**CNC gantry panel saw for full sheets**

**Who needs it and why**
- Small furniture and kitchen shops cut boards on a sliding-table saw. Two people turn each heavy sheet by hand, and laminated faces chip.
- They want one operator to load a sheet, clamp it and have it cut to a list.
- Volume: 60 machines a year.

**What it must cut**
- Sheets of 2440 x 1220 mm, 9 to 50 mm thick, up to 150 kg on the table.
- Straight cuts along and across the sheet, without turning it by hand.
- Clean edges on both laminated faces, straight within 0.3 mm over a sheet.
- Rapid moves of at least 45 m/min along the sheet and 20 m/min across it.
- The cut must hold its set direction against a force of 500 N at the blade.

**Space and handling**
- Working area, with everything at its furthest travel: 4.5 m wide, 3.6 m deep and 2.6 m high, without supply lines.
- Loading height no more than 800 mm.
- Mass no more than 2,000 kg, for an ordinary forklift.

**Site connections**
- 380 V three-phase, 10 kW; compressed air at 6 bar.
- Dust extraction of 850 m³/h through one 100 mm and one 80 mm hose.
- The control cabinet stands apart from the machine.
- The site provides a locked fence, a light curtain and a lockable air valve.

**Safety**
- Emergency stops at the loading end and beside the frame.
- Blades at rest within 10 s of a stop.
- The sheet stays clamped if current or air fails.

**Environment**
- Indoor workshop, fine wood dust, daily single-shift use.

**Design reasoning**

**What has to move**

The brief asks for two straight cuts at right angles in a sheet that nobody turns. Either the saw or the sheet must travel in each direction. Along the sheet, 2440 mm, I let the saw travel on a beam. For the other direction I compare a moving portal with a moving table.

A moving portal needs less floor. But a beam stiff enough for this span, 310 x 325 mm with 8 mm walls, weighs about 2 x (310 + 325) x 8 x 3,696 mm³ x 7.85 g/cm³ = 295 kg. With some 155 kg of carriage and head, that already equals the loaded table at about 450 kg, before columns. It would also need drives on both sides, 3 m apart. I fix the portal and slide the table through it on two size 30 rails, 1,130 mm apart. The price is depth, which the brief allows.

The columns leave 2,990 mm clear. With the 155 kg at mid-span the beam sags 1,520 x 2,990³ / (48 x 210,000 x 1.59 x 10⁸) = 0.03 mm, so the beam is not the soft spot.

**One head for two directions**

Two saws at right angles would avoid a swivel, but they add a second motor, hood and hose to the moving mass. Only two angles are needed, so one head turns through 90° on a crossed roller bearing. A servo with a worm gear could hold any angle, which nobody asks for. A 63 mm air cylinder pushes a crank against two stop screws instead. The blade runs 115 mm from the swivel axis, so 500 N turns the head with 58 N m. The cylinder holds 1,682 N x 0.061 m = 102 N m in its weaker direction.

The main blade is 350 mm, on a 5.5 kW motor at 4,500 rpm. A 200 mm scoring blade runs 280 mm ahead and cuts 1.5 mm into the upper face first. Its score is 3.2 mm wide against the 3.0 mm kerf, so the main teeth don't lift the laminate. Its height is set over 42 mm by a jack screw, enough for boards of 9 to 50 mm. The lower face lies on a sacrificial MDF top, which the blade enters by 1 mm.

**Driving the three axes**

The carriage travels 2,935 mm. Whirling would limit a 32 x 20 ball screw 3 m long to about 470 rpm, or 9 m/min, so I use a module 2 rack and a 30-tooth pinion. A 4.8 N m servo through 10:1 gives 4.8 x 10 x 0.95 / 0.030 = 1,520 N. The cut takes 500 N; the rest would accelerate 155 kg at 6.6 m/s², less what the motor's own inertia takes. Top speed is 917 mm/s, or 55 m/min.

The table travels 1,600 mm, short enough for the ball screw. Its 7.2 N m servo gives 7.2 x 2π x 0.9 / 0.020 = 2,035 N. With the nut at the far end, 1,680 mm from the front bearing, and a root of about 28 mm, whirling limits the screw to about 1,500 rpm, with the usual margin of 20 %. The required 20 m/min is 1,000 rpm, which is safe.

The slide and head weigh about 100 kg. An 80 mm air cylinder at 1.9 bar lifts 955 N of that, so the 750 W vertical servo mostly accelerates. Its 1,350 N could still hold the weight without air, and without current its brake holds what the air leaves. If both fail, the brake needs 1.6 N m; its rating is still to be checked.

Limit switches sit 35 mm before the rubber buffers. Stopping from 917 mm/s in that length takes 12 m/s², or 1.9 kN on the carriage, and more for the motor's own inertia; the peak force is 3.95 kN.

**Holding the sheet**

Six guided cylinders ride on a rail along the table's near edge and are set by hand, so that a cross cut can run out between two of them. Each pulls down with 633 N, 3.8 kN together. With friction under the pads and under the board, a coefficient of 0.07 holds 500 N if all six grip one piece in line with the force. A piece left under one clamp needs 500 / (2 x 633) = 0.39, and a cut far from the clamps also twists the sheet. The fewest clamps for each piece have to be worked out before release. Three air-driven stops, two at the left end and one at the right, locate the sheet lengthwise and sink below the table top before the cut. Detented valves keep their position without current, and a check valve at their inlet traps the clamp air.

**A welded frame that guides straight**

At 60 machines a year I make no casting patterns. The base is 140 x 280 x 5 mm steel tube; the portal is laser-cut and folded S235; the table frame is 50 x 100 mm tube. Welding bends all three, so each is stress-relieved, and only then are the rail and rack seats, pads and motor pilot milled, with one setting for each weldment. That needs a gantry mill, probably outside our shop. Portal and base join with six M16 bolts and two dowels a foot, reamed once the portal stands square.

Carriage, slide and head are 6061 plate, mostly 20 and 25 mm thick, milled and anodised, because they are accelerated with every cut. The hub and blade flanges are turned C45. Covers are 2 mm DC01, folded or welded as their shape needs, and powder-coated. Rails, screws, rack, motors, gearbox, cylinders and chains are bought.

**Lines, assembly and service**

Power and signals enter the base's left end, climb the left column and run inside the beam to the upper drag chain. A lower chain feeds the table with air, oil and 24 V signals. The saw cables pass down the swivel's 48 mm bore. Their glands are tightened at mid-swivel, so each cable twists only 45° either way.

The base is levelled first, then come the table drive, table and clamps. The portal is craned into place, squared and dowelled, then takes its rails, carriage, slide and head. Four slots in the carriage's motor plate set the rack mesh; two dowels then fix it. For a blade change, three screws free the hood, which hangs on two pins until it is lifted off, and a hexagon socket holds the arbor. The carriage motor is raised off its gearbox, moved 63 mm forward and lifted out through a hatch.

**Check against the brief**

- Full sheet, both directions: met. Between switches the carriage takes the main blade over 100 mm past the sheet's end, and the table carries the clamped edge through the cut. No lengthwise cut is possible in the strip of about 60 mm under the clamp fingers.
- 9 to 50 mm boards: met, the clamp pads close from 80 to 5 mm above the table. 150 kg: with all of it on a front corner, the nearest block sees about 5 kN from it, against a 38.7 kN rating; table sag is to be tested.
- Rapid moves: met, 55 m/min along and 25 m/min across. At 30 m/min the table's screw would turn right at its whirling limit, so its drive is set for 25 m/min, or 1,250 rpm.
- 500 N without turning the head: met. The cylinder holds 102 N m, against 58 N m from a force along the blade and 500 N x 0.169 m = 84 N m from the worst direction in a 50 mm board.
- Straightness and clean edges: to be tested. The head is the soft spot: I estimate 0.3 mm along the kerf and 0.7 mm sideways at 500 N. The motor can sustain only 11.7 / 0.175 = 67 N at the rim, which scales to 0.04 mm along the kerf. It doesn't limit the side force, of which 0.3 mm allows at most 214 N: trial cuts must measure it, and above that the head's plates and gussets must be stiffened.
- Space: met without the loading gate, 4.07 m wide, 3.25 m deep and 2.31 m high, with chains and table at their ends of travel.
- Loading height: met, 705 mm.
- One operator: missed for the heaviest sheets. Nobody lifts 150 kg alone, and the model has no lifter; we must add one unless the buyer has it.
- Mass: estimated at 1,770 kg, against 2,000 kg allowed. To be weighed.
- Supply: 380 V and air at 6 bar are met. The 10 kW depends on a limit in the control and is to be tested: blade motors and servos are rated 6.25 + 3.75 = 10 kW at their shafts, before losses, so they can't all run at full load together. The control adds up the power that the inverters and servo drives report, and slows the feed in a cut before the total draw passes 10 kW, at the cost of longer cycles.
- Dust: the two openings total 94 cm², which gives 25 m/s at 850 m³/h. Capture is to be tested.
- Fine dust, daily use: the ball screws' bearings are sealed and guide blocks have wipers, but the swivel bearing's seals are still to be specified and life isn't shown. It must be calculated from a year's cuts, first for the hand-greased rack and its pinion.
- Emergency stops: the one outside the right column is met. The one at the loading end is missed: at the bed's far end it would be shut in by the loading gate described below, so it must move to the gate's outside. Blade braking in 10 s and clamping without air are to be tested.

Three more trade-offs remain. A finger can reach the scoring blade under the hood, so the machine depends on the site's fence and light curtain. A curtain can't keep a hand out while the blades run down, so we must add a loading gate that stays locked until both stand still; it slows each loading. Until then safe loading is missed. The gate's width and posts, its lock with a standstill signal from both blades, and its joint with the site's fence have to be worked out, within the 3.60 - 3.25 = 0.35 m of depth that is left. At the motor's full peak current the pinion would see 135 N m against the gearbox's 120 N m, so the drive limits the torque to 2.6 times its rated value: 2.6 x 4.8 x 10 x 0.95 = 119 N m, at the cost of some acceleration. And after a lengthwise cut the far strip is no longer clamped, so it must come off before the next cut. The control stops the blades after each lengthwise cut and blocks the next until the operator confirms that the strip is gone, which lengthens a cutting list.

The model that follows doesn't include the gate with its emergency stop yet, which holds up its release. Before release, the fewest clamps for each piece must also be known and the block after lengthwise cuts must work in the control; the power limit can be set during trials.

design.py (build123d, millimetres) builds the pieces and their assembly, and ends with product, the parts list, where each made piece names the folder of its shop programs. Its other words: bodies: what moves as one, the first standing still; joins: how the copies of a body hold; joints: a tree, each at 0 in the pose drawn; stops: copies that meet at the end of a range; loops: pins that close a linkage; couples: gears, screws, belts and cables; cables: drawn only; order: each copy with the way it comes from, and how far; show: about six seconds of the product at work; slings: cloth or cord fast to two bodies; carries: the load of its use; yearly: how many are made in a year; spec: the ratings, loads, sizes and flows of such a product; drives: what moves each axis; tools: tool points with their payload; unit: two parts of one bought reducer or screw. Part 1 of 6:

FILE: design.py
"""CNC gantry panel saw: a fixed portal, a table that slides through it, and a swivelling saw head.

x runs along the beam, y through the portal, z up. The base's near face is y = 0, the machine's middle x = 0.
"""
from collections import namedtuple
from functools import cache
from math import acos, atan2, ceil, cos, degrees, hypot, pi, radians, sin, tan

from build123d import *


LEFT, RIGHT, FRONT, BACK, DOWN, UP = (-1, 0, 0), (1, 0, 0), (0, -1, 0), (0, 1, 0), (0, 0, -1), (0, 0, 1)
SIDES = (-1, 1)
STAND = (Align.CENTER, Align.CENTER, Align.MIN)
HANG = (Align.CENTER, Align.CENTER, Align.MAX)
CUT = Mode.SUBTRACT

# ---------------------------------------------------------------- standard parts
PITCH = {3: 0.5, 4: 0.7, 5: 0.8, 6: 1, 8: 1.25, 10: 1.5, 12: 1.75, 16: 2}
CLEARANCE = {3: 3.2, 4: 4.5, 5: 5.5, 6: 6.6, 8: 9, 10: 11, 16: 17.5}
CAP, BUTTON, SUNK, PAN, HEX = "ISO4762", "ISO7380", "ISO10642", "ISO7045", "ISO4017"
HEADS = {  # diameter (or across flats), height, socket
    CAP: {4: (7, 4, 3), 5: (8.5, 5, 4), 6: (10, 6, 5), 8: (13, 8, 6), 10: (16, 10, 8)},
    BUTTON: {4: (7.6, 2.2, 2.5), 5: (9.5, 2.75, 3), 6: (10.5, 3.3, 4)},
    SUNK: {5: (11.2, 3.1, 3)},
    PAN: {3: (5.6, 2.4, 2)},
    HEX: {8: (13, 5.3, 0), 16: (24, 10, 0)},
}
THIN_NUTS = {8: (13, 4), 12: (15, 2.5), 16: (24, 8), 20: (30, 10), 24: (36, 12)}  # across flats, height
G18, G18_PITCH, G18_L = 9.73, 0.907, 6  # G1/8 air port

Guide = namedtuple("Guide", "width height waist bolt hole head sink top gap block_w block_l steel_l grid deep")
GUIDE_25 = Guide(23, 22, 16.6, 6, 7, 11, 9, 40, 5.5, 48, 84, 58, 35, 8)  # profile rail, size 25
GUIDE_30 = Guide(28, 26, 20.5, 8, 9, 14, 12, 45, 6, 60, 97.4, 70, 40, 10)  # profile rail, size 30
SHOULDER_H = 4  # the edge that a rail lies against
RAIL_CAP_T, RAIL_CAP_GRIP = 2.5, 0.08  # the plastic caps over a rail's screws

BallScrew = namedtuple("BallScrew", "d lead thread_l journal journal_l lock_l lock_pitch drive drive_l tail_l "
                                    "nut_d nut_l flange flats circle bolt")
# each lock nut's thread runs on under the outer bearing, so that the nut clamps the pair
Y_SCREW = BallScrew(32, 20, 1765, 25, 50, 22, 1.5, 20, 30, 20, 50, 78, 80, 62, 65, 8)
Z_SCREW = BallScrew(25, 10, 530, 20, 44, 18, 1, 17, 25, 0, 40, 73, 62, 48, 51, 6)
NUT_FLANGE_T, NUT_PLAY, NUT_ANGLES = 12, 0.5, (0, 45, 135, 180, 225, 315)

Servo = namedtuple("Servo", "square flange_t body_l length pilot pilot_h circle bolt shaft shaft_l")
SERVO_130 = Servo(130, 12, 127, 165, 110, 6, 145, 8, 22, 58)
SERVO_80 = Servo(80, 8, 146, 180, 70, 3, 90, 6, 19, 35)
PLUG_D, PLUG_H = 22, 16  # a servo's power and encoder sockets

Bearing = namedtuple("Bearing", "bore outer width ring")
BEARING_205, BEARING_204 = Bearing(25, 52, 15, 33.6), Bearing(20, 47, 14, 28.6)
NIP = 0.4  # a pair of thrust bearings stands so far out of its seat, so that the screws clamp the rings

Air = namedtuple("Air", "bore stroke square length cap grid bolt collar collar_h rod neck")
BALANCE = Air(80, 160, 94, 288, 43, 72, 10, 45, 34, 25, 46)  # ISO 15552
TURNER = Air(63, 125, 75, 246, 40.5, 56.5, 8, 45, 27, 20, 37)  # ISO 15552

SENSOR_D, SENSOR_L = 12, 70  # M12 x 1 proximity switch
BUFFER_D, BUFFER_H, BUFFER_STUD = 40, 40, 23
RUN_OUT = 35  # from a limit switch to its buffer; from full speed X brakes in 29 and Y in 10
SHEET = 2  # all covers
COVER_PLAY = 0.25  # at each side of a plate that a welded and coated cover slips over
VENT_D = 7  # in the underside of each tube that is welded shut at both ends
LEAD_IN = 0.8  # at the mouth of each seat
CLINCH_HOLE, CLINCH_SHANK, CLINCH_D, CLINCH_H = 6.4, 0.9, 8.7, 2  # self-clinching nut M5
Grommet = namedtuple("Grommet", "hole panel bore rim lip barb")
SHEET_GROMMET, COLUMN_GROMMET = Grommet(40, SHEET, 32, 48, 2.2, 0.8), Grommet(14, 6, 9, 18, 2, 0.6)
BED_GROMMET, PLATE_GROMMET = Grommet(50, 5, 42, 58, 2.2, 0.8), Grommet(32, 10, 26, 40, 2.2, 0.8)
REAR_GROMMET, TRUNK_GROMMET = Grommet(14, 10, 9, 18, 2, 0.6), Grommet(72, 8, 64, 80, 2.2, 0.8)
Gland = namedtuple("Gland", "thread thread_l flats height bore")
SAW_GLAND, SCORER_GLAND, GLAND_PITCH = Gland(25, 8, 30, 30, 14), Gland(16, 8, 19, 25, 9), 1.5
WASHER_BORE, WASHER_D, WASHER_T = 8.4, 16, 1.6  # ISO 7089 M8
LOCK_NUT_FLATS, LOCK_NUT_H, LOCK_RING_D, LOCK_RING_TOP = 13, 6.8, 12, 9.2  # ISO 7040 M8
KNOB_D, KNOB_H, KNOB_HUB, KNOB_HUB_H, KNOB_THREAD, KNOB_STUD = 40, 26, 14, 13, 8, 80  # star knob DIN 6336
LUG_D, LUG_T, LUG_L, LUG_BARREL = 10, 1, 15, 5.6  # cable lug DIN 46234 5-6

# ---------------------------------------------------------------- base and bed
HALF_LENGTH, BASE_DEPTH, BASE_BOTTOM = 1850, 570, 210
TUBE_W, TUBE_H, TUBE_WALL = 140, 280, 5  # wall
BASE_TOP, BASE_MID = BASE_BOTTOM + TUBE_H, BASE_BOTTOM + TUBE_H / 2
BED_X, BED_FRONT = 565, -245
BED_L = 2320
BED_Y, BED_HALF, BED_PLATE_T = BED_FRONT + BED_L / 2, BED_X + TUBE_W / 2, 10
BASE_PLATE_T = 8
BASE_TUBE_L = HALF_LENGTH - BASE_PLATE_T - BED_HALF
CROSS_W, CROSS_H, CROSS_TOP, CROSS_YS = 100, 140, 362, (-30, 500, 1050, 1606)
CROSS_L = 2 * BED_X - TUBE_W
PAD_X, PAD_L, PAD_T = 1628, 428, 24
PAD_TOP = BASE_TOP + PAD_T
PAD_WINDOW = (220, 280)  # cable way
BASE_DECK_L, BASE_DECK_W, BASE_DECK_T = PAD_X - PAD_L / 2 - BED_HALF, 542, 4
BED_DECK_IN, BED_DECK_OUT, BED_DECK_LIP = 50, 532, 25
BED_DECK_SCREWS, BED_DECK_PITCH, BED_DECK_EDGE, BED_DECK_SLOT_L = 5, 560, 12, 8
BED_CABLE_Y, BED_CABLE_Z, MOTOR_CABLE_X = 285, 400, -125

FOOT_W, FOOT_T, FOOT_SPLAY, FOOT_X, BED_FOOT_YS = 100, 6, 75, 1622, (-135, 1955)
SOLE_L, SOLE_T, SOLE_TOP, LEVEL_L = 106, 15, 35, 90
FOOT_H, FOOT_IN = BASE_BOTTOM - SOLE_TOP, FOOT_SPLAY - SOLE_L / 2

CONDUIT_Y, CONDUIT_Z, CONDUIT_BORE, CONDUIT_D, CONDUIT_RIB = 185, 405, 70, 77, 18
CONDUIT_SLOPE, CONDUIT_R_TOP, CONDUIT_R_FLOOR, CONDUIT_CUFF, CONDUIT_STRETCH = 55, 110, 200, 46, 0.6
GLAND_W, GLAND_T, GLAND_GRID, GLAND_OFF, SPIGOT_L, SPIGOT_WALL, SPACER_D = 110, 4, 80, 30, 50, 3, 16
TRUNK_X, TRUNK_BOX, TRUNK_EAR, TRUNK_EAR_T = -1610, (120, 140, 110), 16, 4  # connector box in the base, reached from below
TRUNK_SOCKETS, TRUNK_SOCKET_GRID, TRUNK_SOCKET_L = (40, 40, 32, 32), (70, 56), 24  # their round plugs pass the conduit one by one
TRUNK_TOP, TRUNK_BOTTOM, TRUNK_BACK = CONDUIT_Z + TRUNK_BOX[1] / 2, CONDUIT_Z - TRUNK_BOX[1] / 2, TRUNK_X + TRUNK_BOX[0] / 2

# ---------------------------------------------------------------- Y axis
Y_RANGE, Y_RAIL_PITCH, Y_BLOCK_YS = (-645, 955), 80, (485, 1040)
CROSS_CUT_YS = (-600, 910)  # from the scorer behind the sheet to the main blade through its clamped edge
Y_SEAT_W, Y_SEAT_T = 56, 20
Y_RAIL_Z = BASE_TOP + Y_SEAT_T
Y_BLOCK_TOP = Y_RAIL_Z + GUIDE_30.top
Y_SCREW_Z, THRUST_SEAT = 437, 2 * BEARING_205.width - NIP
PILLOW_W, PILLOW_T, PILLOW_H, PILLOW_YS, PILLOW_BOLTS, PILLOW_THROAT = 96, 40, 160, (-102, 1678), 72, 44
Y_SHOULDER = PILLOW_YS[0] - PILLOW_T / 2 + THRUST_SEAT
STOOL_W, STOOL_L, STOOL_T, STOOL_OFF = 120, 150, 18, 47
PILLOW_Z = CROSS_TOP + STOOL_T
LID_D, LID_T, LID_CIRCLE = 92, 8, 74
Y_COUPLING, Y_COUPLING_Y = (55, 80, 27, 28), -145  # diameter, length, and how deep screw and motor shaft go in
Y_HOUSING_W, Y_HOUSING_T, Y_HOUSING_BELOW, Y_HOUSING_Y, Y_BUFFER_UP = 90, 60, 45, 633, 58
FORK_W, FORK_GAP, FORK_ZS, FORK_R = 180, 132, (60, 80), 11  # the nut housing reaches round the screw's cover
SCREW_COVER_W, SCREW_COVER_LIP, SCREW_COVER_YS = 120, 18, (BED_FRONT + 2, PILLOW_YS[1] + 40)
Y_SENSOR_X, SENSOR_GAP = -612, 2
Y_MOTOR_Y, Y_MOTOR_LUG = BED_FRONT - BED_PLATE_T, 144
DRIVE_COVER_W, DRIVE_COVER_H, DRIVE_COVER_L, DRIVE_FLANGE_W, DRIVE_FLANGE_H = 290, 158, 180, 340, 190
DRIVE_COVER_Z = Y_SCREW_Z - DRIVE_COVER_H / 2

# ---------------------------------------------------------------- portal
FOOT_BOLT_DX, FOOT_BOLT_DY, FOOT_DOWEL_DX = 185, 260, 88
COLUMN_X, COLUMN_W, COLUMN_T, COLUMN_R, COLUMN_RETURN = 1665, 340, 6, 12, 80  # wall
COLUMN_Z, COLUMN_FOOT, COLUMN_WAIST, FLARE_R = PAD_TOP + PAD_T, 470, 362, 250
BEAM_FRONT, BEAM_D, BEAM_BOTTOM, BEAM_H, BEAM_T, BEAM_R = 50, 310, 1120, 325, 8, 10  # wall
BEAM_BACK, BEAM_TOP = BEAM_FRONT + BEAM_D, BEAM_BOTTOM + BEAM_H
BEAM_Y, BEAM_Z, BEAM_HALF = BEAM_FRONT + BEAM_D / 2, BEAM_BOTTOM + BEAM_H / 2, HALF_LENGTH - SHEET
COLUMN_H, COLUMN_LIP = BEAM_BOTTOM - COLUMN_Z, 4.5
COLUMN_HOLE_D, COLUMN_HOLE_Y, COLUMN_HOLE_ZS = 11, 250, (700, 790)  # two open holes in the right column's inner face
HAUNCH_L, HAUNCH_H, HAUNCH_W = 425, 150, 275
HAUNCH_ANGLE = degrees(atan2(HAUNCH_H - COLUMN_T, HAUNCH_L))
HAUNCH_PLATE_L = round(hypot(HAUNCH_H - COLUMN_T, HAUNCH_L)) - 2.8
RIB_XS, RIB_T, RIB_WINDOW, RIB_WINDOW_R = (-1495, -900, -300, 300, 900, 1495), 6, 250, 60
RIB_PLAY = 0.7  # above and below each diaphragm and end frame, so that the folded halves go over them
END_COVER_GRID = (256, 270)
RISER_WINDOW, CHAIN_WINDOW, CHAIN_WINDOW_AT = (220, 210), (160, 62), (40, 115)  # cable ways
COVER_Y, COVER_D, COVER_H, COVER_STRIP, COVER_FOOT, COVER_OPEN, COVER_FRAME_T = 165, 222, 172, 65, 91, 1815, 5
COVER_NOTCH_X, COVER_NOTCH_H = (-1834, -1656), 29
COVER_END_SCREWS = ((56, 158), (183, 158), (22, 126), (22, 56), (210, 121), (210, 40))
STOP_BUTTON_W, STOP_BUTTON_T = 68, 53
COLUMN_BUTTON, BED_BUTTON = (175, 1010), (-400, 420)  # clear of the head: outside the right column, and at the loading end of the bed

AIR_X, AIR_Z, BOWL_DX, BOWL_DY, BOWL_D, BOWL_L, AIR_BLOCK, GAUGE_D = -1756, 1394, 40, 38, 52, 90, (64, 60, 50), 52
AIR_HOLE_X, BOWL_THREAD, BOWL_NECK, DIAL_SUNK = -1645, 42, 8, 3
SWITCH_X, SWITCH_Z, SWITCH_BOX, SWITCH_TAP_DX, SWITCH_HOLE_Z = -1568, 1386, (72, 45, 56), -17, 1242
OILER_X, OILER_Z, OILER_HEAD, OILER_TANK = -1396, 1335, (100, 90, 104), (138, 110, 127)
MANIFOLD_X, MANIFOLD_Y, MANIFOLD = -1700, 285, (100, 30, 30)

# ---------------------------------------------------------------- X axis behind the beam and its cover
HEAD_X, X_RANGE = -330, (-1225, 1710)
RIP_XS = (-1180, 1560)  # from the scorer before the sheet to the main blade past its end
X_RAIL_L, X_RAIL_PITCH, X_RAIL_ZS, X_BLOCK_DX = 3690, 60, (1170, 1395), 195
X_SEAT_L, X_SEAT_W, X_SEAT_T = 1830, 50, 15
X_RAIL_Y = BEAM_BACK + X_SEAT_T
SADDLE_Y, SADDLE_T, SADDLE_XS, SADDLE_BOTTOM, SADDLE_TOP, SADDLE_STEP = X_RAIL_Y + GUIDE_25.top, 20, (-225, 260), 1125, 1555, 79
SADDLE_BACK = SADDLE_Y + SADDLE_T
X_STOP_T, X_STOP_H, X_BUFFER_Y, X_SENSOR_IN = 25, 85, 420, 30
X_FLAG_L = BUFFER_H + X_SENSOR_IN + RUN_OUT
X_STOP_XS = tuple(HEAD_X + end + edge + side * BUFFER_H for end, edge, side in zip(X_RANGE, SADDLE_XS, SIDES))
X_SENSOR_XS = tuple(HEAD_X + edge - side * X_SENSOR_IN for edge, side in zip(SADDLE_XS, SIDES))
MODULE, PINION_TEETH, RACK_TEETH, BACKLASH, PRESSURE_ANGLE = 2, 30, 480, 0.1, 20
PINION_X, PINION_Y, PINION_R, PINION_W, PINION_HUB, PINION_L = HEAD_X + 180, 325, MODULE * PINION_TEETH / 2, 24, 44, 44
RACK_W, RACK_L, RACK_BOLTS, RACK_BOLT_IN = 24, RACK_TEETH * MODULE * pi, 24, 9
RACK_X = PINION_X + 38 * MODULE * pi
RACK_BACK = PINION_Y - PINION_R + MODULE - RACK_W
RACK_SEAT_W, RACK_SEAT_T, RACK_SEAT_EDGE, RACK_SEAT_L = 30, 15, 10, 1507
RACK_Z = BEAM_TOP + RACK_SEAT_T
GUARD_W, GUARD_YS, GUARD_GAP, GUARD_SCREW_Y = 80, (301, 410), 4, 390  # round the pinion
DECK_X, DECK_Y, DECK_L, DECK_W, DECK_T, DECK_TOP = -81.5, 238, 313, 196, 25, 1515  # the X motor's plate
DECK_BOTTOM, DECK_SLOT_XS, DECK_SLOT_Y, DECK_SLOT_L = DECK_TOP - DECK_T, (-220, -176, -132, -88), 423, 12
GEARBOX_D, GEARBOX_L, GEARBOX_PILOT, GEARBOX_CIRCLE, GEARBOX_SHAFT, GEAR_RATIO = 115, 145, 80, 100, 22, 10
BOX_OUTLINE = ((0, -23), (0, 135), (-38, 185), (-188, 185), (-188, 380), (132, 380), (194, 320), (194, -23))
BOX_SEAM, BOX_BACK_GAP = 285, 2  # the back clears the motor plate's washers
BOX_SAW_HOLE, BOX_BACK_HOLE, BOX_TOP_HOLE_X = (385, 1835), (20, 1670), -178
HATCH, HATCH_WINDOW, HATCH_GRID = (186, 210), (150, 186), (168, 140)
HATCH_AT, TOP_HATCH_AT = (335, 1640), (-125, 262)  # one to the board and the regulator; the X motor lifts out through the other
BOARD_AT, BOARD, BOARD_GRID, STANDOFF_H = (10, 290), (120, 70, 1.6), (110, 58), 10
TERMINALS, TERMINAL_PITCH, TERMINAL_Y = 7, 13.5, 29
REGULATOR_AT, REGULATOR = (35, 385), (56, 40, 40)
OIL_BLOCK_AT, OIL_BLOCK, OIL_PORTS, OIL_PITCH, OIL_PORT_H = (HEAD_X + 212, 1335), (88, 20, 25), 6, 11, 12

Chain = namedtuple("Chain", "pitch height width radius low high")
X_CHAIN, X_CHAIN_AT = Chain(67, 50, 96, 194.5, 805, 950), (1060, 108, 1670.5)
Y_CHAIN, Y_CHAIN_AT = Chain(46, 36, 60, 146, 510, 355), (-1185, -590, 415)
CHAIN_CATCH = 0.6  # the end pivots snap so far into their brackets
CHAIN_T = 1.2  # the links' walls
TRAY_XS, TRAY_W, TRAY_CHEEK = (-62, 300), 110, ((-62, 0), (-62, 8), (45, 62), (70, 62), (90, 12), (300, 12), (300, 0))
X_ANCHOR_X, X_ANCHOR_L, X_ANCHOR_T = 235, 130, 4
Y_ANCHOR_L, Y_ANCHOR_T, ANGLE_W, ANGLE_L, ANGLE_H, ANGLE_T = 65, 6, 66, 85, 44, 4

# ---------------------------------------------------------------- Z axis below the cover
Z_RANGE, Z_RAIL_L, Z_RAIL_PITCH, Z_RAIL_Z, Z_BLOCK_ZS = (-45, 105), 410, 60, 1420, (1305, 1475)
RISER_DX, RISER_W, RISER_H, RISER_BOLT_ZS = 145, 40, 60, (1270, 1390, 1450)
Z_RAIL_Y = SADDLE_BACK + RISER_H
SLIDE_Y, SLIDE_T, SLIDE_W, SLIDE_BOTTOM, SLIDE_TOP = Z_RAIL_Y + GUIDE_25.top, 20, 350, 1162, 1640
SLIDE_BACK = SLIDE_Y + SLIDE_T
MAST_W, MAST_T, MAST_BOTTOM = 60, 40, 1330
Z_SCREW_X, Z_SCREW_Y, BALANCE_X = -378, 485, -278
Z_HOUSING_W, Z_HOUSING_L, Z_HOUSING_H, Z_HOUSING_TOP = 70, 96, 50, 1550
Z_STOP, Z_STOP_NOTCH, Z_STOP_BOLTS, Z_LIMIT_IN = (76, 20, 36), (24, 8), 46, 2  # two blocks on the slide meet the nut housing
Z_TRAVERSE = 85  # the open clamps pass under the blades
BRACKET_T, BRACKET_TOP, CYLINDER_BOSS_H = 25, 1488, 4
BALANCE_OUT = (BALANCE.stroke - sum(Z_RANGE)) / 2  # the piston stays 5 off each cap
YOKE_Z = BRACKET_TOP + BALANCE.length + BALANCE.neck + BALANCE_OUT
YOKE_X, YOKE_Y, YOKE_L, YOKE_W, YOKE_T = -347.5, 512.5, 181, 167, 20
YOKE_TOP = YOKE_Z + YOKE_T
BELL_Z, BELL_D, BELL_H, BELL_SPIGOT, BELL_SPIGOT_H, BELL_THROAT, BELL_CIRCLE = YOKE_TOP + NIP, 104, 108, 60, 3, 40, 84
Z_SHOULDER = YOKE_TOP - BELL_SPIGOT_H
Z_COUPLING, Z_COUPLING_Z, BELL_KEY_D, BELL_KEY_ZS = (40, 50, 20, 23), 1938, 20, (54, 86)
Z_COVER_H, Z_COVER_HOLE = 326, (-295, 2010)
Z_LOOP_XS, Z_LOOP_YS, Z_LOOP_ZS, Z_LOOP_R = (20, -140), (495, 470), (1895, 1730, 1940), 70  # the Z motor's two cables hang behind the box
Z_SENSOR_Z, VALVE_X, VALVE_Z, VALVE = 1368, -395, 1420, (35, 123, 22)
ARM_W, ARM_T, ARM_END, GLAND_DXS, GLAND_Y = 80, 8, 795, (-8, 24), 771  # holds the saw's cables over the swivel

# ---------------------------------------------------------------- swivel
HEAD_Y, SWIVEL_RANGE = 765, (-90, 0)  # swivelled, the hood passes behind the haunches; the head is swivelled only between the columns
SHELF_T, SHELF_W, SHELF_REACH, SHELF_ARM_W, SHELF_HOLE, SHELF_RELIEF = 25, 270, 100, 66, 90, 134
SHELF_TOP = SLIDE_BOTTOM + SHELF_T
GUSSET_DX, GUSSET_T, GUSSET_L, GUSSET_H, GUSSET_NOSE, GUSSET_BACK_ZS, GUSSET_FOOT_YS = 100, 15, 140, 213, 20, (45, 155), (45, 110)
RING_BORE, RING_D, RING_H, RING_TRACK, RING_SUNK = 80, 165, 22, 124, 3  # crossed roller bearing
RING_INNER_CIRCLE, RING_OUTER_CIRCLE, RING_BOLTS, RING_SINK = 97, 148, 10, 5.4
RING_Z, RING_SEAT = SLIDE_BOTTOM + RING_SUNK - RING_H, RING_D + 0.04
HUB_BORE, HUB_FLANGE, HUB_FLANGE_T, HUB_H, HUB_SPIGOT, HUB_SPIGOT_H, HUB_CIRCLE = 48, 114, 15, 76, 54, 4, 68
HUB_Z = RING_Z - HUB_FLANGE_T
CRANK_R, CRANK_T, CRANK_HUB, CRANK_ARM_W, CRANK_TAIL_W, CRANK_TAIL_L, CRANK_ANGLE = 86, 15, 86, 36, 24, 92, 135
CRANK_TOP, PIN_OFF = HUB_Z + HUB_H + CRANK_T, CRANK_R * sin(radians(CRANK_ANGLE))
PIN_D, PIN_SCREW, PIN_SCREW_L, PIN_HEAD, PIN_HEAD_H = 16, 12, 18, 24, 11  # shoulder screw ISO 7379
EYE_W, EYE_D, ROD_EYE_L, REAR_EYE_L, PIVOT_BLOCK = 20, 40, 72, 32, (36, 64, CRANK_TOP - SHELF_TOP)
TURNER_Z, TURNER_OUT = CRANK_TOP + EYE_W / 2, TURNER.stroke / 2 + PIN_OFF
TURNER_X = HEAD_X - PIN_OFF + ROD_EYE_L + TURNER.neck + TURNER_OUT
PIVOT_X = TURNER_X + TURNER.length + REAR_EYE_L
DOG_R, DOG_OFF, DOG, DOG_BOLT_Z = 80, 33, (50, 25, 32), 23  # the swivel's stop blocks

# ---------------------------------------------------------------- saw head
HEAD_PLATE_L, HEAD_PLATE_YS, HEAD_PLATE_T = 260, (-105, 75), 20
WALL_Y, WALL_T, WALL_TOP = 670, 20, HUB_Z - HEAD_PLATE_T
BLADE_Y, BLADE_T, BLADE_Z, TIP_L = 650, 2, 920, 5
SCORER_DX, SCORER_DZ, SCORER_RANGE = 280, -60, (-7, 35)  # set to score 1.5 deep in boards of 9 to 50
SCORER_TRAVEL, SCORER_MID = SCORER_RANGE[1] - SCORER_RANGE[0], SCORER_DZ + sum(SCORER_RANGE) / 2
SCORER_SLIDE, SCORER_LOCKS, SCORER_LOCK_UP, COLLAR_SLOT = (150, 148, 16), (124, 50), 26, 32
JACK_BRACKET, JACK_L, JACK_PLAY, JACK_WINDOW, JACK_BRIDGE = (60, 35, 10), 80, 0.2, (14, 46), 16  # a turn sets the scorer by 1.25
FLANGE_T, FLANGE_RECESS, KEY_L = 15, 1.5, 14  # the key lies under the inner flange only, so that the blade's seat is round
DRIVE_PIN_D, DRIVE_PIN_CIRCLE, DRIVE_PIN_PLAY = 10, 60, 0.3  # a panel blade's pin holes 2/10/60
SHIM_T = 1  # DIN 988 rings behind the scorer's flange, picked in steps of 0.1 to centre the score on the kerf
ARBOR_NECK = WALL_Y + WALL_T - BLADE_Y - BLADE_T / 2 - FLANGE_T
Arbor = namedtuple("Arbor", "blade teeth kerf flange arbor thread pitch socket key key_t key_h collar neck shim pilot grid bolt body length")
SAW = Arbor(350, 54, (3, 2.8), 110, 30, 24, 2, 10, 8, 7, 3, 40, ARBOR_NECK, 0, 80, 100, 10, (150, 140), 400)
# the scorer's teeth are conical: 1.5 deep, they score 3.2 wide
SCORER = Arbor(200, 36, (2.9, 3.9), 60, 20, 16, 1.5, 6, 6, 6, 2.5, 28, ARBOR_NECK + SCORER_SLIDE[2] - SHIM_T, SHIM_T, 50, 60, 6, (96, 96), 220)
SCORER_SLIDE_TOP, TERMINAL_BOX_ZS, TERMINAL_BOX_H = SCORER_SLIDE[1] - SCORER.body[1] / 2, (-120, -50), 30
HOOD_Y = 608
HOOD_RIM = ((-282, -70), (-282, -10), (-130, 186), (190, 186), (190, 90))  # from the main blade's centre
SCORER_RIM = ((190, 90), (388, 90), (388, -70))
HOOD_POSTS, POST_D, POST_BORE = ((-150, 130), (160, 155), (370, 55)), 12, 7
HOOD_PINS = ((-262, -45), (345, 72))  # the hood hangs on these while its screws are out
DUCT_AT, DUCT_W, DUCT_H, DUCT_L = (244, 12), 80, 140, 116
DUST_D, DUST_L, DUST_ALONG = 100, 60, 58
DUCT_PORT_D, DUCT_PORT_L, DUCT_PORT_OUT = 80, 40, 46  # sideways, so that its hose swings under the saddle
BRUSH_END, BRUSH_T, BRUSH_Z, BRUSH_BACK_H, BRISTLE_H, BRISTLE_ROOT = -44, 6, -75, 28, 80, 8

# ---------------------------------------------------------------- table
TABLE_HALF, TABLE_FRONT, PANEL_W, STRIP_W, MDF_T = 1220, -155, 1220, 110, 18
TABLE_D, TABLE_BOTTOM, FRAME_W, FRAME_H, FRAME_WALL, RIB_WALL = PANEL_W + STRIP_W, 587, 50, 100, 6, 3  # walls
TABLE_Y, TABLE_Z, FRAME_TOP = TABLE_FRONT + TABLE_D / 2, TABLE_BOTTOM + FRAME_H / 2, TABLE_BOTTOM + FRAME_H
TABLE_TOP, JOIST_L, END_JOIST_X = FRAME_TOP + MDF_T, TABLE_D - 2 * FRAME_W, TABLE_HALF - FRAME_W / 2
JOIST_X, TABLE_RIB_XS, HOSE_Y, HOSE_D = 630, (-915, -500, -125, 125, 500, 915), 200, 30
TABLE_PAD_L, TABLE_PAD_W, NUT_PAD_L, NUT_PAD_T = 180, 100, 290, 18
Y_SENSOR_YS = tuple(y + end + side * (TABLE_PAD_W / 2 - RUN_OUT) for y, end, side in zip(Y_BLOCK_YS, Y_RANGE, SIDES))
BLOCK_PAD_T = TABLE_BOTTOM - Y_BLOCK_TOP
BOARD_SCREW_XS, BOARD_SCREW_YS, BOARD_SINK = (JOIST_X, END_JOIST_X), (20, 380, 730, 1090), 10
CLAMP_RAIL_L, CLAMP_RAIL_PITCH, CLAMP_RAIL_Z, CLAMP_STOP_X, CLAMP_STOP_H = 2400, 60, 655, 1120, 19
CLAMP_SEAT_W, CLAMP_SEAT_T = 30, 6  # milled square to the table's travel
CLAMP_XS, CLAMP_Y = (-860, -636, -482, -324, -160, 5), TABLE_FRONT - CLAMP_SEAT_T - GUIDE_25.top
CLAMP_PLATE_T, CLAMP_PLATE_XS, CLAMP_PLATE_ZS, THUMB_AT = 12, (-60, 88), (-70, 45), (74, 8)  # its shoulders lie below the blade
TONGUE_W, TONGUE_TOP = 30, 103  # tongue and back stop end 3 above the thickest board, so that the lowered head passes over them
FENCE_L, FENCE_H, FENCE_BOLT_ZS = 43, 68, (55, 88)
GUIDED_W, GUIDED_T, GUIDED_DEAD, GUIDED_BORE, GUIDED_ROD, GUIDED_RODS = 120, 54, 44, 40, 16, 86  # guided cylinder
GUIDED_BOLTS, GUIDED_GAP, GUIDED_PLATE, PISTON_H, CYLINDER_CAP = 54, 10, (116, 48, 12), 12, 16
CLAMP_STROKE, CLAMP_TOP = 75, 698
CLAMP_CYLINDER_Y = CLAMP_Y - CLAMP_PLATE_T - GUIDED_T / 2
FINGER_DX, FINGER_W, FINGER_L, FINGER_BOLTS, GRIP_L, GRIP_T = 48, 20, 165, 24, 50, 10  # on a board of 9 the piston has 4 to spare
FINGER_Z = CLAMP_TOP + CLAMP_STROKE + GUIDED_GAP + GUIDED_PLATE[2]
TEE_OUT, TEE_RUN, UNION_LEG, UNION_L, AIR_TUBE = 14, 28, 22, 36, 8
COIL_R, COIL_BOW, COIL_SAG, COIL_UNIONS = 28, 30, 10, ((-1143, -215, 600), (-1143, -232, 600))
COIL_TAILS = ((6, 0, TEE_RUN), (0, 0, 0))  # the upper row's tail keeps its turns below the table's top, where the blades run out
STOP_YS, STOP_TOP, STOP_BODY, STOP_BORE, STOP_ROD, STOP_GRID = (70, 900), 694, (47, 54), 32, 12, (41, 50)
END_STOP_Y, END_STOP_STROKE = 403, 150
STOP_X, STOP_TEE_YS = TABLE_HALF + STOP_BODY[0] / 2, (390, 363)
ISLAND_Y, ISLAND, TABLE_OIL_Y = 190, (160, 70, 50), 430  # valve island


# ================================================================ where each copy stands, and what it moves with
AT, BODY, SCREWS, DOWELS = {}, {}, {}, {}
Screw = namedtuple("Screw", "kind d length grip sink")


def facing(point, way, x_dir=None):
    """A place whose z axis points the given way."""
    return Plane(point, x_dir or (BACK if way[0] else RIGHT), way).location


def seats(way, points):
    return [facing(point, way) for point in points]


def grid(a, b):
    return [(i * a / 2, j * b / 2) for i in SIDES for j in SIDES]


def ring(circle, count, start=0):
    return [(circle / 2 * cos(radians(start + 360 * i / count)), circle / 2 * sin(radians(start + 360 * i / count)))
            for i in range(count)]


def row(pitch, count):
    return [pitch * (i - (count - 1) / 2) for i in range(count)]


def rail_holes(length, pitch):
    return row(pitch, int((length - 16) // pitch) + 1)


def nut_holes(screw):
    return [ring(screw.circle, 1, angle)[0] for angle in NUT_ANGLES]


def guided_holes(stroke):
    return [(side * GUIDED_BOLTS / 2, z) for side in SIDES for z in (-8, 21 - GUIDED_DEAD - stroke)]


def guided_ports(stroke):
    return -18, 17 - GUIDED_DEAD - stroke


def place(name, body, *places):
    AT[name], BODY[name] = list(places), body


def fasten(name, body, kind, d, length, grip, places, sink=0):
    """Screws whose heads bear at the places: they pass through `grip` and may lie in counterbores `sink` deep."""
    place(name, body, *places)
    SCREWS[name] = Screw(kind, d, length, grip, sink)


def dowel(name, body, d, length, places):
    """Parallel pins that stand on the places."""
    place(name, body, *places)
    DOWELS[name] = d, length


def on(name, points, z=0, flip=False):
    """Places at the points of a piece's own xy plane, on every copy of it."""
    return [at * Pos(x, y, z) * Rot(180 * flip, 0, 0) for at in AT[name] for x, y in points]


HALF_TURN = Rot(0, 0, 180)
CLAMPS = [f"clamp {i + 1}" for i in range(len(CLAMP_XS))]
FINGERS = [f"fingers {i + 1}" for i in range(len(CLAMP_XS))]
SIDE_STOPS = [f"side stop {i + 1}" for i in range(len(STOP_YS) + 1)]

# ---- base and bed
BASE_TUBES = [Pos(side * (BED_HALF + BASE_TUBE_L / 2), y, BASE_MID) for side in SIDES for y in (TUBE_W / 2, BASE_DEPTH - TUBE_W / 2)]
BASE_FEET = [at for side in SIDES for at in (Pos(side * FOOT_X, -FOOT_IN), Pos(side * FOOT_X, BASE_DEPTH + FOOT_IN) * HALF_TURN)]
BED_FEET = [Pos(side * (BED_HALF + FOOT_IN), y) * Rot(0, 0, side * 90) for side in SIDES for y in BED_FOOT_YS]
FEET = BASE_FEET + BED_FEET
place("Left bed tube", "frame", Pos(-BED_X, BED_Y, BASE_MID))
place("Right bed tube", "frame", Pos(BED_X, BED_Y, BASE_MID))
place("Bed cross tube", "frame", *[Pos(0, y, CROSS_TOP - CROSS_H / 2) for y in CROSS_YS])
place("Bed front plate", "frame", Pos(0, BED_FRONT - BED_PLATE_T / 2, BASE_MID))
place("Bed rear plate", "frame", Pos(0, BED_FRONT + BED_L + BED_PLATE_T / 2, BASE_MID))
place("Drilled base tube", "frame", BASE_TUBES[0])
place("Base tube", "frame", *BASE_TUBES[1:])
place("Base deck", "frame", *[Pos(side * (BED_HALF + BASE_DECK_L / 2), BASE_DEPTH / 2, BASE_TOP) for side in SIDES])
place("Column pad", "frame", *[Pos(side * PAD_X, BASE_DEPTH / 2, BASE_TOP) for side in SIDES])
place("Left base plate", "frame", Pos(BASE_PLATE_T / 2 - HALF_LENGTH, BASE_DEPTH / 2, (BASE_BOTTOM + PAD_TOP) / 2))
place("Right base plate", "frame", Pos(HALF_LENGTH - BASE_PLATE_T / 2, BASE_DEPTH / 2, (BASE_BOTTOM + PAD_TOP) / 2))
place("Base foot cheek", "frame", *[at * Pos(side * (FOOT_W - FOOT_T) / 2, 0, SOLE_TOP) for at in BASE_FEET[::2] for side in SIDES])
place("Bed foot cheek", "frame", *[at * Pos(side * (FOOT_W - FOOT_T) / 2, 0, SOLE_TOP) for at in BED_FEET for side in SIDES])
place("Foot web", "frame", *[at * Pos(0, SOLE_L / 2 - FOOT_T, SOLE_TOP + FOOT_H / 2) for at in FEET])
place("Foot sole", "frame", *[at * Pos(0, 0, SOLE_TOP - SOLE_T) for at in FEET])
fasten("Levelling screw", "frame", HEX, 16, LEVEL_L, LEVEL_L - SOLE_TOP, [at * Pos(0, -15, LEVEL_L) for at in FEET])
place("Levelling nut", "frame", *on("Levelling screw", [(0, 0)], SOLE_TOP - LEVEL_L))
BED_DECK_HOLES = [(BED_DECK_OUT - BED_DECK_IN - BED_DECK_EDGE, y) for y in row(BED_DECK_PITCH, BED_DECK_SCREWS)]
place("Bed deck", "frame", *[Pos(side * BED_DECK_IN, BED_Y, BASE_TOP) * Rot(0, 0, 90 - side * 90) for side in SIDES])
fasten("Bed deck screw", "frame", BUTTON, 5, 10, SHEET, on("Bed deck", BED_DECK_HOLES, SHEET))

GLAND = facing((-HALF_LENGTH - GLAND_OFF, CONDUIT_Y, CONDUIT_Z), LEFT)
place("Conduit flange", "frame", GLAND)
place("Conduit spigot", "frame", GLAND * Pos(0, 0, GLAND_T))
place("Conduit spacer", "frame", *on("Conduit flange", grid(GLAND_GRID, GLAND_GRID), -GLAND_OFF))
fasten("Conduit screw", "frame", HEX, 8, 45, GLAND_T + GLAND_OFF, on("Conduit flange", grid(GLAND_GRID, GLAND_GRID), GLAND_T))
place("Conduit", "frame", Pos(-HALF_LENGTH - GLAND_OFF - GLAND_T - 6, CONDUIT_Y, CONDUIT_Z))
place("Conduit clip", "frame", GLAND * Pos(0, 0, 30))
place("Trunk grommet", "frame", GLAND * Pos(0, 0, -GLAND_OFF))
place("Trunk connector", "frame", facing((TRUNK_X, TUBE_W, CONDUIT_Z), BACK))
fasten("Connector screw", "frame", CAP, 5, 10, TRUNK_EAR_T, on("Trunk connector", grid(TRUNK_BOX[0] + TRUNK_EAR, TRUNK_BOX[1] - TRUNK_EAR), TRUNK_EAR_T))
place("Bed grommet", "frame", *[facing((side * TUBE_W / 2 - BED_X, BED_CABLE_Y, BED_CABLE_Z), (side, 0, 0)) for side in SIDES])
place("Front plate grommet", "frame", facing((MOTOR_CABLE_X, BED_FRONT, Y_SCREW_Z), BACK))
EARTHED = ["frame", "frame", "carriage"]  # base, portal and carriage
place("Earth lug", EARTHED, facing((-1560, TUBE_W, 290), BACK, LEFT), Pos(-1790, 150, BEAM_BOTTOM + BEAM_T), Pos(-45, 370, DECK_TOP))
fasten("Earth screw", EARTHED, CAP, 5, 8, LUG_T, on("Earth lug", [(0, 0)], LUG_T))

# ---- Y axis
Y_AXIS = facing((0, Y_SHOULDER, Y_SCREW_Z), BACK)
place("Y rail seat", "frame", *[Pos(side * BED_X, BED_Y, BASE_TOP) * Rot(0, 0, side * 90) for side in SIDES])
place("Y rail", "frame", *[Pos(side * BED_X, BED_Y, Y_RAIL_Z) * Rot(0, 0, 90) for side in SIDES])
fasten("Y rail screw", "frame", CAP, 8, 30, GUIDE_30.height - GUIDE_30.sink,
       on("Y rail", [(x, 0) for x in rail_holes(BED_L, Y_RAIL_PITCH)], GUIDE_30.height - GUIDE_30.sink))
place("Y block", "table", *[Pos(side * BED_X, y, Y_RAIL_Z) * Rot(0, 0, 90) for side in SIDES for y in Y_BLOCK_YS])
place("Bearing block", "frame", Pos(0, PILLOW_YS[0], PILLOW_Z), Pos(0, PILLOW_YS[1], PILLOW_Z) * HALF_TURN)
place("Bearing stool", "frame", *on("Bearing block", [(0, STOOL_OFF)], -STOOL_T))
fasten("Bearing block screw", "frame", CAP, 10, 40, STOOL_T,
       on("Bearing block", [(side * PILLOW_BOLTS / 2, 0) for side in SIDES], -STOOL_T, flip=True))
Y_THRUST = [Y_AXIS * Pos(0, 0, -n * BEARING_205.width) for n in (1, 2)]
place("Y thrust outer ring", "frame", *Y_THRUST)
place("Y thrust inner ring", "y screw", *Y_THRUST)
place("Y tail outer ring", "frame", Y_AXIS * Pos(0, 0, Y_SCREW.thread_l))
place("Y tail inner ring", "y screw", Y_AXIS * Pos(0, 0, Y_SCREW.thread_l))
place("Bearing lid", "frame", facing((0, Y_SHOULDER - 2 * BEARING_205.width, Y_SCREW_Z), FRONT))
fasten("Bearing lid screw", "frame", CAP, 6, 20, LID_T + NIP, on("Bearing lid", ring(LID_CIRCLE, 4), LID_T))
place("Y ball screw", "y screw", Y_AXIS)
place("Y lock nut", "y screw", facing((0, Y_SHOULDER - 2 * BEARING_205.width, Y_SCREW_Z), FRONT))
place("Y coupling", "y screw", facing((0, Y_COUPLING_Y, Y_SCREW_Z), FRONT))
place("Y motor", "frame", facing((0, Y_MOTOR_Y, Y_SCREW_Z), BACK, LEFT))
place("Y motor rotor", "y screw", *AT["Y motor"])
fasten("Y motor screw", "frame", CAP, 8, 20, SERVO_130.flange_t, on("Y motor", ring(SERVO_130.circle, 4, 45), -SERVO_130.flange_t, flip=True))
place("Y nut housing", "table", Pos(0, Y_HOUSING_Y, Y_SCREW_Z))
place("Y ball nut", "table", facing((0, Y_HOUSING_Y + Y_HOUSING_T / 2, Y_SCREW_Z), FRONT))
fasten("Y nut screw", "table", CAP, 8, 25, NUT_FLANGE_T, on("Y ball nut", nut_holes(Y_SCREW), -NUT_FLANGE_T, flip=True))
place("Y buffer", "table", *[facing((0, Y_HOUSING_Y + side * Y_HOUSING_T / 2, Y_SCREW_Z + Y_BUFFER_UP), (0, side, 0)) for side in SIDES])
place("Y sensor", "frame", *seats(UP, [(Y_SENSOR_X, y, Y_BLOCK_TOP - SENSOR_GAP) for y in Y_SENSOR_YS]))
place("Y sensor nut", "frame", *seats(UP, [(Y_SENSOR_X, y, BASE_TOP) for y in Y_SENSOR_YS]))
place("Screw cover", "frame", Pos(0, 0, PILLOW_Z + PILLOW_H))
fasten("Screw cover screw", "frame", BUTTON, 5, 10, SHEET, on("Bearing block", [(side * PILLOW_BOLTS / 2, 0) for side in SIDES], PILLOW_H + SHEET))
place("Drive cover flange", "frame", Pos(0, Y_MOTOR_Y - SHEET / 2, DRIVE_COVER_Z))
place("Drive cover", "frame", Pos(0, Y_MOTOR_Y - DRIVE_COVER_L / 2, DRIVE_COVER_Z))
place("Drive cover front", "frame", Pos(0, Y_MOTOR_Y - DRIVE_COVER_L + SHEET / 2, DRIVE_COVER_Z))
fasten("Drive cover screw", "frame", BUTTON, 6, 12, SHEET,
       seats(FRONT, [(x, Y_MOTOR_Y - SHEET, 425 + z) for x, z in grid(DRIVE_FLANGE_W - 22, 90)]))

# ---- portal
COLUMNS = [Pos(side * COLUMN_X, BEAM_FRONT, COLUMN_Z) for side in SIDES]
HAUNCHES = [Pos(side * (COLUMN_X - COLUMN_W / 2), BEAM_Y, BEAM_BOTTOM) * Rot(0, 0, 90 + side * 90) for side in SIDES]
place("Column foot", "frame", *[Pos(side * PAD_X, BASE_DEPTH / 2, PAD_TOP) for side in SIDES])
fasten("Column bolt", "frame", HEX, 16, 45, PAD_T,
       on("Column foot", [(x, side * FOOT_BOLT_DY) for x in row(FOOT_BOLT_DX, 3) for side in SIDES], PAD_T))
dowel("Column dowel", "frame", 12, 50, on("Column foot", [(side * FOOT_DOWEL_DX, side * FOOT_BOLT_DY) for side in SIDES], -18))  # reamed together once the portal is square
place("Column shell", "frame", COLUMNS[0])
place("Right column shell", "frame", COLUMNS[1])
place("Column side", "frame", *on("Column shell", [((COLUMN_W - COLUMN_T) / 2, 0)]))
place("Right column side", "frame", *on("Right column shell", [((COLUMN_W - COLUMN_T) / 2, 0)]))
place("Column back", "frame", *COLUMNS)
place("Haunch cheek", "frame", *[at * Pos(0, side * (HAUNCH_W - COLUMN_T) / 2, 0) for at in HAUNCHES for side in SIDES])
place("Haunch plate", "frame", *[at * Pos(HAUNCH_L, 0, -COLUMN_T) * Rot(0, -HAUNCH_ANGLE, 0) * Pos(-HAUNCH_PLATE_L / 2 - 0.4, 0, 0) for at in HAUNCHES])
place("Beam front", "frame", Pos(0, BEAM_Y, BEAM_Z))
place("Beam back", "frame", Pos(0, BEAM_Y, BEAM_Z))
place("Beam diaphragm", "frame", *[Pos(x, BEAM_Y, BEAM_Z) for x in RIB_XS])
place("Beam end frame", "frame", *[facing((side * (BEAM_HALF - RIB_T), BEAM_Y, BEAM_Z), (side, 0, 0)) for side in SIDES])
place("Beam end cover", "frame", *[facing((side * BEAM_HALF, BEAM_Y, BEAM_Z), (side, 0, 0)) for side in SIDES])
fasten("End cover screw", "frame", BUTTON, 6, 12, SHEET, on("Beam end cover", grid(*END_COVER_GRID), SHEET))
place("Left beam cover", "frame", Pos(0, COVER_Y, BEAM_TOP))
place("Right beam cover", "frame", *AT["Left beam cover"])
place("Cover roof", "frame", *on("Left beam cover", [(side * (BEAM_HALF + COVER_OPEN) / 2, (COVER_D + COVER_STRIP) / 2) for side in SIDES], COVER_H))
place("Cover end frame", "frame", *[Pos(side * (BEAM_HALF - COVER_FRAME_T / 2), COVER_Y, BEAM_TOP) for side in SIDES])
place("Cover end plate", "frame", *[Pos(side * (BEAM_HALF + SHEET / 2), COVER_Y, BEAM_TOP) for side in SIDES])
fasten("Cover end screw", "frame", BUTTON, 5, 8, SHEET,
       [facing((side * HALF_LENGTH, COVER_Y + y, BEAM_TOP + z), (side, 0, 0)) for side in SIDES for y, z in COVER_END_SCREWS])
fasten("Beam cover screw", "frame", BUTTON, 5, 10, SHEET, on("Left beam cover", [(x, COVER_FOOT - 13) for x in row(640, 6)], SHEET))
place("Stop button box", "frame", facing((COLUMN_X + COLUMN_W / 2, *COLUMN_BUTTON), RIGHT), facing((BED_BUTTON[0], BED_FRONT + BED_L + BED_PLATE_T, BED_BUTTON[1]), BACK))
place("Column grommet", "frame", AT["Stop button box"][0])
place("Rear plate grommet", "frame", AT["Stop button box"][1])
place("Stop button", "frame", *on("Stop button box", [(0, 0)], STOP_BUTTON_T))
fasten("Stop button screw", "frame", CAP, 4, 10, 4, on("Stop button box", [(-20, -27), (20, 27)], 4), sink=STOP_BUTTON_T)

place("Air unit", "frame", Pos(AIR_X, BEAM_FRONT, AIR_Z))
place("Air unit bowl", "frame", *on("Air unit", [(side * BOWL_DX, -BOWL_DY) for side in SIDES], -AIR_BLOCK[2] / 2))
place("Air unit dial", "frame", facing((AIR_X - BOWL_DX + 12, BEAM_FRONT - 88 + DIAL_SUNK, AIR_Z), FRONT))
fasten("Air unit screw", "frame", BUTTON, 5, 10, 3, seats(FRONT, [(AIR_X, BEAM_FRONT - 3, AIR_Z - down) for down in (40, 62)]))
place("Pressure switch", "frame", Pos(SWITCH_X, BEAM_FRONT, SWITCH_Z))
place("Pressure switch union", "frame", *on("Pressure switch", [(SWITCH_TAP_DX, -25)], -SWITCH_BOX[2] / 2))
fasten("Pressure switch screw", "frame", BUTTON, 4, 10, 3, seats(FRONT, [(SWITCH_X + side * 19, BEAM_FRONT - 3, SWITCH_Z + 34) for side in SIDES]))
place("Oiler", "frame", Pos(OILER_X, BEAM_FRONT, OILER_Z))
place("Oiler tank", "frame", Pos(OILER_X + (OILER_TANK[0] - OILER_HEAD[0]) / 2, BEAM_FRONT - OILER_TANK[1] / 2, OILER_Z))
place("Oiler cap", "frame", *on("Oiler tank", [(52, -25)]))
fasten("Oiler screw", "frame", BUTTON, 6, 12, 3, seats(FRONT, [(OILER_X + side * 58, BEAM_FRONT - 3, OILER_Z + 80) for side in SIDES]))

place("Air manifold", "frame", Pos(MANIFOLD_X, MANIFOLD_Y, BEAM_TOP - BEAM_T))
fasten("Manifold screw", "frame", CAP, 5, 20, BEAM_T, on("Air manifold", [(side * 40, 0) for side in SIDES], BEAM_T))

# ---- X axis
place("X rail seat", "frame", *seats(BACK, [(side * (X_RAIL_L - X_SEAT_L) / 2, BEAM_BACK, z) for z in X_RAIL_ZS for side in SIDES]))
place("X rail", "frame", *seats(BACK, [(0, X_RAIL_Y, z) for z in X_RAIL_ZS]))
fasten("X rail screw", "frame", CAP, 6, 25, GUIDE_25.height - GUIDE_25.sink,
       on("X rail", [(x, 0) for x in rail_holes(X_RAIL_L, X_RAIL_PITCH)], GUIDE_25.height - GUIDE_25.sink))
place("X block", "carriage", *seats(BACK, [(HEAD_X + side * X_BLOCK_DX, X_RAIL_Y, z) for z in X_RAIL_ZS for side in SIDES]))
place("X stop", "frame", Pos(X_STOP_XS[0], BEAM_BACK, BEAM_Z), Pos(X_STOP_XS[1], BEAM_BACK, BEAM_Z) * Rot(0, 180, 0))
place("X buffer", "frame", *[facing((x, X_BUFFER_Y, BEAM_Z), (-side, 0, 0)) for x, side in zip(X_STOP_XS, SIDES)])
place("Rack seat", "frame", *[Pos(RACK_X + side * RACK_L / 4, RACK_BACK, BEAM_TOP) for side in SIDES])
place("X rack", "frame", Pos(RACK_X, RACK_BACK, RACK_Z))
fasten("Rack screw", "frame", CAP, 6, 30, RACK_W - 7,
       on("X rack", [(x, RACK_BOLT_IN) for x in row(RACK_L / RACK_BOLTS, RACK_BOLTS)], RACK_W - 7), sink=7)
place("Saddle", "carriage", Pos(HEAD_X, SADDLE_Y + SADDLE_T / 2, SADDLE_BOTTOM))
fasten("X block screw", "carriage", CAP, 6, 20, SADDLE_T - 7, on("X block", grid(GUIDE_25.grid, GUIDE_25.grid), GUIDE_25.top + SADDLE_T - 7), sink=7)
place("X sensor", "carriage", *seats(FRONT, [(x, BEAM_BACK + X_STOP_T + SENSOR_GAP, BEAM_Z) for x in X_SENSOR_XS]))
place("X sensor nut", "carriage", *seats(BACK, [(x, SADDLE_BACK, BEAM_Z) for x in X_SENSOR_XS]))
GEARBOX = facing((PINION_X, PINION_Y, DECK_TOP), DOWN)
place("Motor plate", "carriage", Pos(DECK_X, DECK_Y + DECK_W / 2, DECK_BOTTOM))
place("Motor plate washer", "carriage", *seats(UP, [(x, DECK_SLOT_Y, DECK_TOP) for x in DECK_SLOT_XS]))
fasten("Motor plate screw", "carriage", CAP, 8, 45, DECK_T + WASHER_T, on("Motor plate washer", [(0, 0)], WASHER_T))
dowel("Motor plate dowel", "carriage", 8, 40,  # reamed together once the mesh is set; they take the drive's force
      seats(UP, [(sum(pair) / 2, SADDLE_Y + SADDLE_T / 2, DECK_BOTTOM - 16) for pair in (DECK_SLOT_XS[:2], DECK_SLOT_XS[2:])]))
place("Gearbox", "carriage", GEARBOX)
place("Gearbox output", "x pinion", GEARBOX)
place("Gearbox input", "x rotor", GEARBOX)
fasten("Gearbox screw", "carriage", CAP, 8, 30, DECK_T - 9, on("Gearbox", ring(GEARBOX_CIRCLE, 4, 45), DECK_T - 9), sink=9)
place("X pinion", "x pinion", Pos(PINION_X, PINION_Y, RACK_Z + 1))
place("Pinion set screw", "x pinion", facing((PINION_X + PINION_HUB / 2 - 0.5, PINION_Y, RACK_Z + 35), RIGHT))
place("Pinion guard", "carriage", Pos(PINION_X, PINION_Y, DECK_BOTTOM))
fasten("Guard screw", "carriage", BUTTON, 5, 12, SHEET, on("Pinion guard", [(side * 20, GUARD_SCREW_Y - PINION_Y) for side in SIDES], -SHEET, flip=True))
place("X motor", "carriage", GEARBOX * Pos(0, 0, -GEARBOX_L))
place("X motor rotor", "x rotor", *AT["X motor"])
fasten("X motor screw", "carriage", CAP, 8, 25, SERVO_130.flange_t, on("X motor", ring(SERVO_130.circle, 4, 45), -SERVO_130.flange_t, flip=True))
place("Sensor board", "carriage", Pos(*BOARD_AT, DECK_TOP + STANDOFF_H))
place("Board standoff", "carriage", *on("Sensor board", grid(*BOARD_GRID), -STANDOFF_H))
fasten("Board screw", "carriage", PAN, 3, 6, BOARD[2], on("Sensor board", grid(*BOARD_GRID), BOARD[2]))
place("Balance regulator", "carriage", Pos(*REGULATOR_AT, DECK_TOP))
fasten("Regulator screw", "carriage", CAP, 5, 50, REGULATOR[2], on("Balance regulator", [(-22, -13), (22, 13)], REGULATOR[2]))
place("Oil distributor", ["carriage", "table"], facing((OIL_BLOCK_AT[0], SADDLE_BACK, OIL_BLOCK_AT[1]), BACK), facing((FRAME_W - TABLE_HALF, TABLE_OIL_Y, TABLE_Z), RIGHT))
fasten("Distributor screw", ["carriage", "table"], CAP, 5, 35, OIL_BLOCK[2], on("Oil distributor", [(x, 0) for x in row(OIL_BLOCK[0] - 12, 2)], OIL_BLOCK[2]))
BOX = Pos(DECK_X, DECK_Y, DECK_TOP)
place("Box top", "carriage", BOX)
place("Box front", "carriage", BOX)
place("Box back", "carriage", BOX * Pos(0, BOX_OUTLINE[-1][0] - SHEET / 2, (BOX_SEAM + BOX_BACK_GAP) / 2))
place("Box left side", "carriage", BOX * Pos(-(DECK_L + SHEET) / 2, 0, 0))
place("Box right side", "carriage", BOX * Pos((DECK_L + SHEET) / 2, 0, 0))
fasten("Box screw", "carriage", BUTTON, 5, 12, SHEET + COVER_PLAY,
       [BOX * facing((side * (DECK_L / 2 + SHEET), y, -DECK_T / 2), (side, 0, 0)) for side in SIDES for y in (42, 142)])
BOX_RIGHT = DECK_X + DECK_L / 2 + SHEET
place("Box hatch", "carriage", facing((BOX_RIGHT, *HATCH_AT), RIGHT), facing((*TOP_HATCH_AT, DECK_TOP + BOX_OUTLINE[4][1]), UP, BACK))
fasten("Hatch screw", "carriage", BUTTON, 5, 8, SHEET, on("Box hatch", grid(*HATCH_GRID), SHEET))
place("Hatch nut", "carriage", *on("Box hatch", grid(*HATCH_GRID), -SHEET, flip=True))
